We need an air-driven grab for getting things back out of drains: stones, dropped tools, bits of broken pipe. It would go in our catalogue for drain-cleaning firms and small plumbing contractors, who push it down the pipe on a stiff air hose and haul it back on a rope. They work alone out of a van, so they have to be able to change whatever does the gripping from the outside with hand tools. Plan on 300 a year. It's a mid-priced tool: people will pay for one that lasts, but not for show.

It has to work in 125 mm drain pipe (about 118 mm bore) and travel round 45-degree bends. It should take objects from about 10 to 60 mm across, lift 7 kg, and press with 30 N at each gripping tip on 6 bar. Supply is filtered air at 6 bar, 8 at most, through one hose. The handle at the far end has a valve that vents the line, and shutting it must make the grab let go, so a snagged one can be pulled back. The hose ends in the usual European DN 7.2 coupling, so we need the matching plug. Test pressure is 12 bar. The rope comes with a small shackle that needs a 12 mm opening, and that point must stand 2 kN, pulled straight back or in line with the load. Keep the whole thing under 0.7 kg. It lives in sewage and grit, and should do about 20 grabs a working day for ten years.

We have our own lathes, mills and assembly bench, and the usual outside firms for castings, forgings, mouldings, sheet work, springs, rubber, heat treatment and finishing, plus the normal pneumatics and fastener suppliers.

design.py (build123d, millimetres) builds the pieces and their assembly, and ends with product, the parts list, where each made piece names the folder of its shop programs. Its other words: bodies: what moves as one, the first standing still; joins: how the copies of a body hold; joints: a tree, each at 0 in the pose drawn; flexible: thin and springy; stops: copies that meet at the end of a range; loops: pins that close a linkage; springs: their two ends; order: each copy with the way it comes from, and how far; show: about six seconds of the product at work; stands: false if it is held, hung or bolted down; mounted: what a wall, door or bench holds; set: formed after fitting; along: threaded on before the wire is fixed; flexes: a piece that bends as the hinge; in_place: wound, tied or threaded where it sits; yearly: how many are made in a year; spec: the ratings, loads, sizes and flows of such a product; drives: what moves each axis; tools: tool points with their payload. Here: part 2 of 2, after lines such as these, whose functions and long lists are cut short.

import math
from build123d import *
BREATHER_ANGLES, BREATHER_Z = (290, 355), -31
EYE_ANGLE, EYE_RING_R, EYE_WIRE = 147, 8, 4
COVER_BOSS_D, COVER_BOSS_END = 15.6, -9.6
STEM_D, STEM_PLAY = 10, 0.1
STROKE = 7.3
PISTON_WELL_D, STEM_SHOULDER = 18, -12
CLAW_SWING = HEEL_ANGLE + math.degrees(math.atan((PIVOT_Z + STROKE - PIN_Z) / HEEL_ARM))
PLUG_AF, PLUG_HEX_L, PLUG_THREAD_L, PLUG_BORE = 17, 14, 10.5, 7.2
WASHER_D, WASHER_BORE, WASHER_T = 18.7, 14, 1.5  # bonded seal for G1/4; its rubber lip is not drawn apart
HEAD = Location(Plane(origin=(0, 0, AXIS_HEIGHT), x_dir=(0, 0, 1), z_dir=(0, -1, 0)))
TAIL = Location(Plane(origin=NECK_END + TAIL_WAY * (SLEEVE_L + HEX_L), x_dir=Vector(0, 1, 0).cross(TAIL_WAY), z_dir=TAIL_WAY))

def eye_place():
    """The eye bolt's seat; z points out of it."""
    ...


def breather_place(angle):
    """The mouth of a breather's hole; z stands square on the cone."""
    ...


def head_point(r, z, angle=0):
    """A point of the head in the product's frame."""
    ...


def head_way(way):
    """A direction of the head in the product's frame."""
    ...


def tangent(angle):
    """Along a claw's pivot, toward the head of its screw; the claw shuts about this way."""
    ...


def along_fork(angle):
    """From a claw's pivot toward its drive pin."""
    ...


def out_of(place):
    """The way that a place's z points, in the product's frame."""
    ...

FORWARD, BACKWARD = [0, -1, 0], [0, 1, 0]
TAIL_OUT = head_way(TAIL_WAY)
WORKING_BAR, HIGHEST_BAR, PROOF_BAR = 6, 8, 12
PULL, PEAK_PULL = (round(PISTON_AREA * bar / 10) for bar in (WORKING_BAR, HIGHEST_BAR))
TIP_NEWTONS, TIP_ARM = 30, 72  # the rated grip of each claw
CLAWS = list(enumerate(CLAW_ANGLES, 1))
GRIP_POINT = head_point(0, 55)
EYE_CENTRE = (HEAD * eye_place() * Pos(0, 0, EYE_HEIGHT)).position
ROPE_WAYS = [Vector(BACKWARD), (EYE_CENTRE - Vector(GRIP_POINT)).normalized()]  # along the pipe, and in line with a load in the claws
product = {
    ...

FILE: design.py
    # Supply: filtered air, 6 bar (8 at most), through the plug. The 3/2 hand valve is in the operator's handle, at the far end of the
    # supply hose; shutting it vents the line and is the only stop. The gripper has no electrics.
    # A non-return valve from the box, on the compressor's side of the hand valve, keeps the claws shut if the compressor fails; it opens at 0.05 bar.
    # At 6 bar the piston pulls with 699 N, or 693 N behind that valve. Three tips at their rated 30 N take 466 N with the pins' friction, the spring 164 N and the seals 40 N.
    "drives": [{"joint": "piston", "by": ["Housing-1", "Piston-1"], "rated": PULL, "peak": PEAK_PULL, "speed": 36}],
    # The rating is for what the teeth bite into or hook behind; a smooth wet bar holds by friction alone, to about 3 kg at the tips.
    "tools": [{"on": "Cap-1", "at": GRIP_POINT, "payload_kg": 7}],  # the load hangs on the teeth of all three claws
    # Rings, wiper, bush and bore get waterproof seal grease. The claws go in fully open, while the cap's back is still open and the
    # stem is held by its shank; from then on they clock it. In service they are changed one at a time, vented and fully open.
    "order": [
        {"put": ["Housing-1"]},
        *[{"put": [f"Breather-{k}"], "from": out_of(breather_place(a)), "travel": 10} for k, a in enumerate(BREATHER_ANGLES, 1)],
        {"group": "piston", "steps": [
            {"put": ["Piston-1"]},
            {"put": ["Piston ring-1"], "from": FORWARD, "travel": 10},
            {"put": ["Tube ring-2"], "from": BACKWARD, "travel": 10},
            {"put": ["Guide band-1"], "in_place": "opened"},
        ]},
        {"group": "cover", "steps": [
            {"put": ["Cylinder cover-1"]},
            {"put": ["Stem ring-1"], "from": BACKWARD, "travel": 10},
            {"put": ["Stem bush-1"], "from": FORWARD, "travel": 12},
            {"put": ["Stem wiper-1"], "from": FORWARD, "travel": 10},
            {"put": ["Cover ring-1"], "from": BACKWARD, "travel": 10},
        ]},
        {"group": "stem", "steps": [
            {"put": ["Stem-1"]},
            *[{"put": [f"Drive pin-{k}"], "from": tangent(a + 180), "travel": 15} for k, a in CLAWS],
        ]},
        {"group": "cartridge", "steps": [
            {"put": ["Cap-1"]},
            {"put": ["@stem"], "from": BACKWARD, "travel": 20},
            *[step for k, a in CLAWS for step in (
                {"put": [f"Claw-{k}"], "path": [list(-4 * along_fork(a)), head_way((Rot(0, 0, a) * Pos(20, 0, 0)).position)]},
                {"put": [f"Pivot screw-{k}"], "from": tangent(a), "travel": 35})],
            {"put": ["@cover"], "from": BACKWARD, "travel": 25},
            {"put": ["@piston"], "from": BACKWARD, "travel": 18},
        ]},
        {"put": ["@cartridge"], "from": FORWARD, "travel": 35},
        {"put": [f"Cap screw-{k}" for k, _ in CLAWS], "from": FORWARD, "travel": 30},
        {"group": "neck", "steps": [
            {"put": ["Inlet piece-1"]},
            {"put": ["Crimp sleeve-1"], "from": BACKWARD, "travel": 30},
            {"put": ["Neck hose-1"], "from": BACKWARD, "travel": 30},
            {"group": "rear end", "steps": [{"put": ["Hose insert-1"]}, {"put": ["Crimp sleeve-2"], "from": [-v for v in TAIL_OUT], "travel": 30}]},
            {"put": ["@rear end"], "from": TAIL_OUT, "travel": 30},
            {"put": ["Tube ring-1"], "from": FORWARD, "travel": 25},
            {"put": ["Feed tube-1"], "from": FORWARD, "travel": 25},
            {"put": ["Spring seat-1"], "from": FORWARD, "travel": 25},
        ]},
        {"put": ["Return spring-1"], "from": BACKWARD, "travel": 30},
        {"put": ["@neck"], "from": BACKWARD, "travel": 20},
        {"put": ["Rope eye-1"], "from": out_of(eye_place()), "travel": 15},
        {"put": ["Sealing washer-1"], "from": TAIL_OUT, "travel": 15},
        {"put": ["Coupling plug-1"], "from": TAIL_OUT, "travel": 15},
    ],
    "show": [
        {"move": {"piston": STROKE}, "seconds": 0.8},
        {"move": {"neck": 25}, "seconds": 1},
        {"move": {"piston": 0}, "seconds": 0.8},
        {"move": {"neck": -15}, "seconds": 1},
        {"move": {"piston": STROKE}, "seconds": 0.8},
        {"move": {"neck": 0}, "seconds": 0.8},
        {"move": {"piston": 0}, "seconds": 0.8},
    ],
    "stands": False,
    "mounted": ["Coupling plug-1"],  # the supply hose's coupling holds it and the operator guides it; nothing is bolted down
    "spec": {
        "grams": 550,
        "mates": [["Hose insert-1", "G1/4"]],
        # rated here for each claw alone; in use all three press at once, which takes 670 N of the 693 N left behind the non-return valve
        "work": [{"drive": "piston", "by": "fluid", "out": f"claw {k}", "travel": math.floor(CLAW_SWING), "newtons": TIP_NEWTONS * TIP_ARM, "rated": PULL} for k, _ in CLAWS],
        "loads": [
            {"in": "Housing-1", "bar": PROOF_BAR},
            *[{"on": "Rope eye-1", "newtons": 2000, "way": list(way), "at": list(EYE_CENTRE + way * (EYE_RING_R - EYE_WIRE / 2))} for way in ROPE_WAYS],
        ],
        "flows": [{"of": "air", "bar": HIGHEST_BAR, "in": list((HEAD * TAIL * Pos(0, 0, WASHER_T + PLUG_HEX_L + 19)).position),
                   "out": head_point((STEM_D + PISTON_WELL_D) / 4, (COVER_BOSS_END + STEM_SHOULDER) / 2), "bore": 1.5}],
    },
}
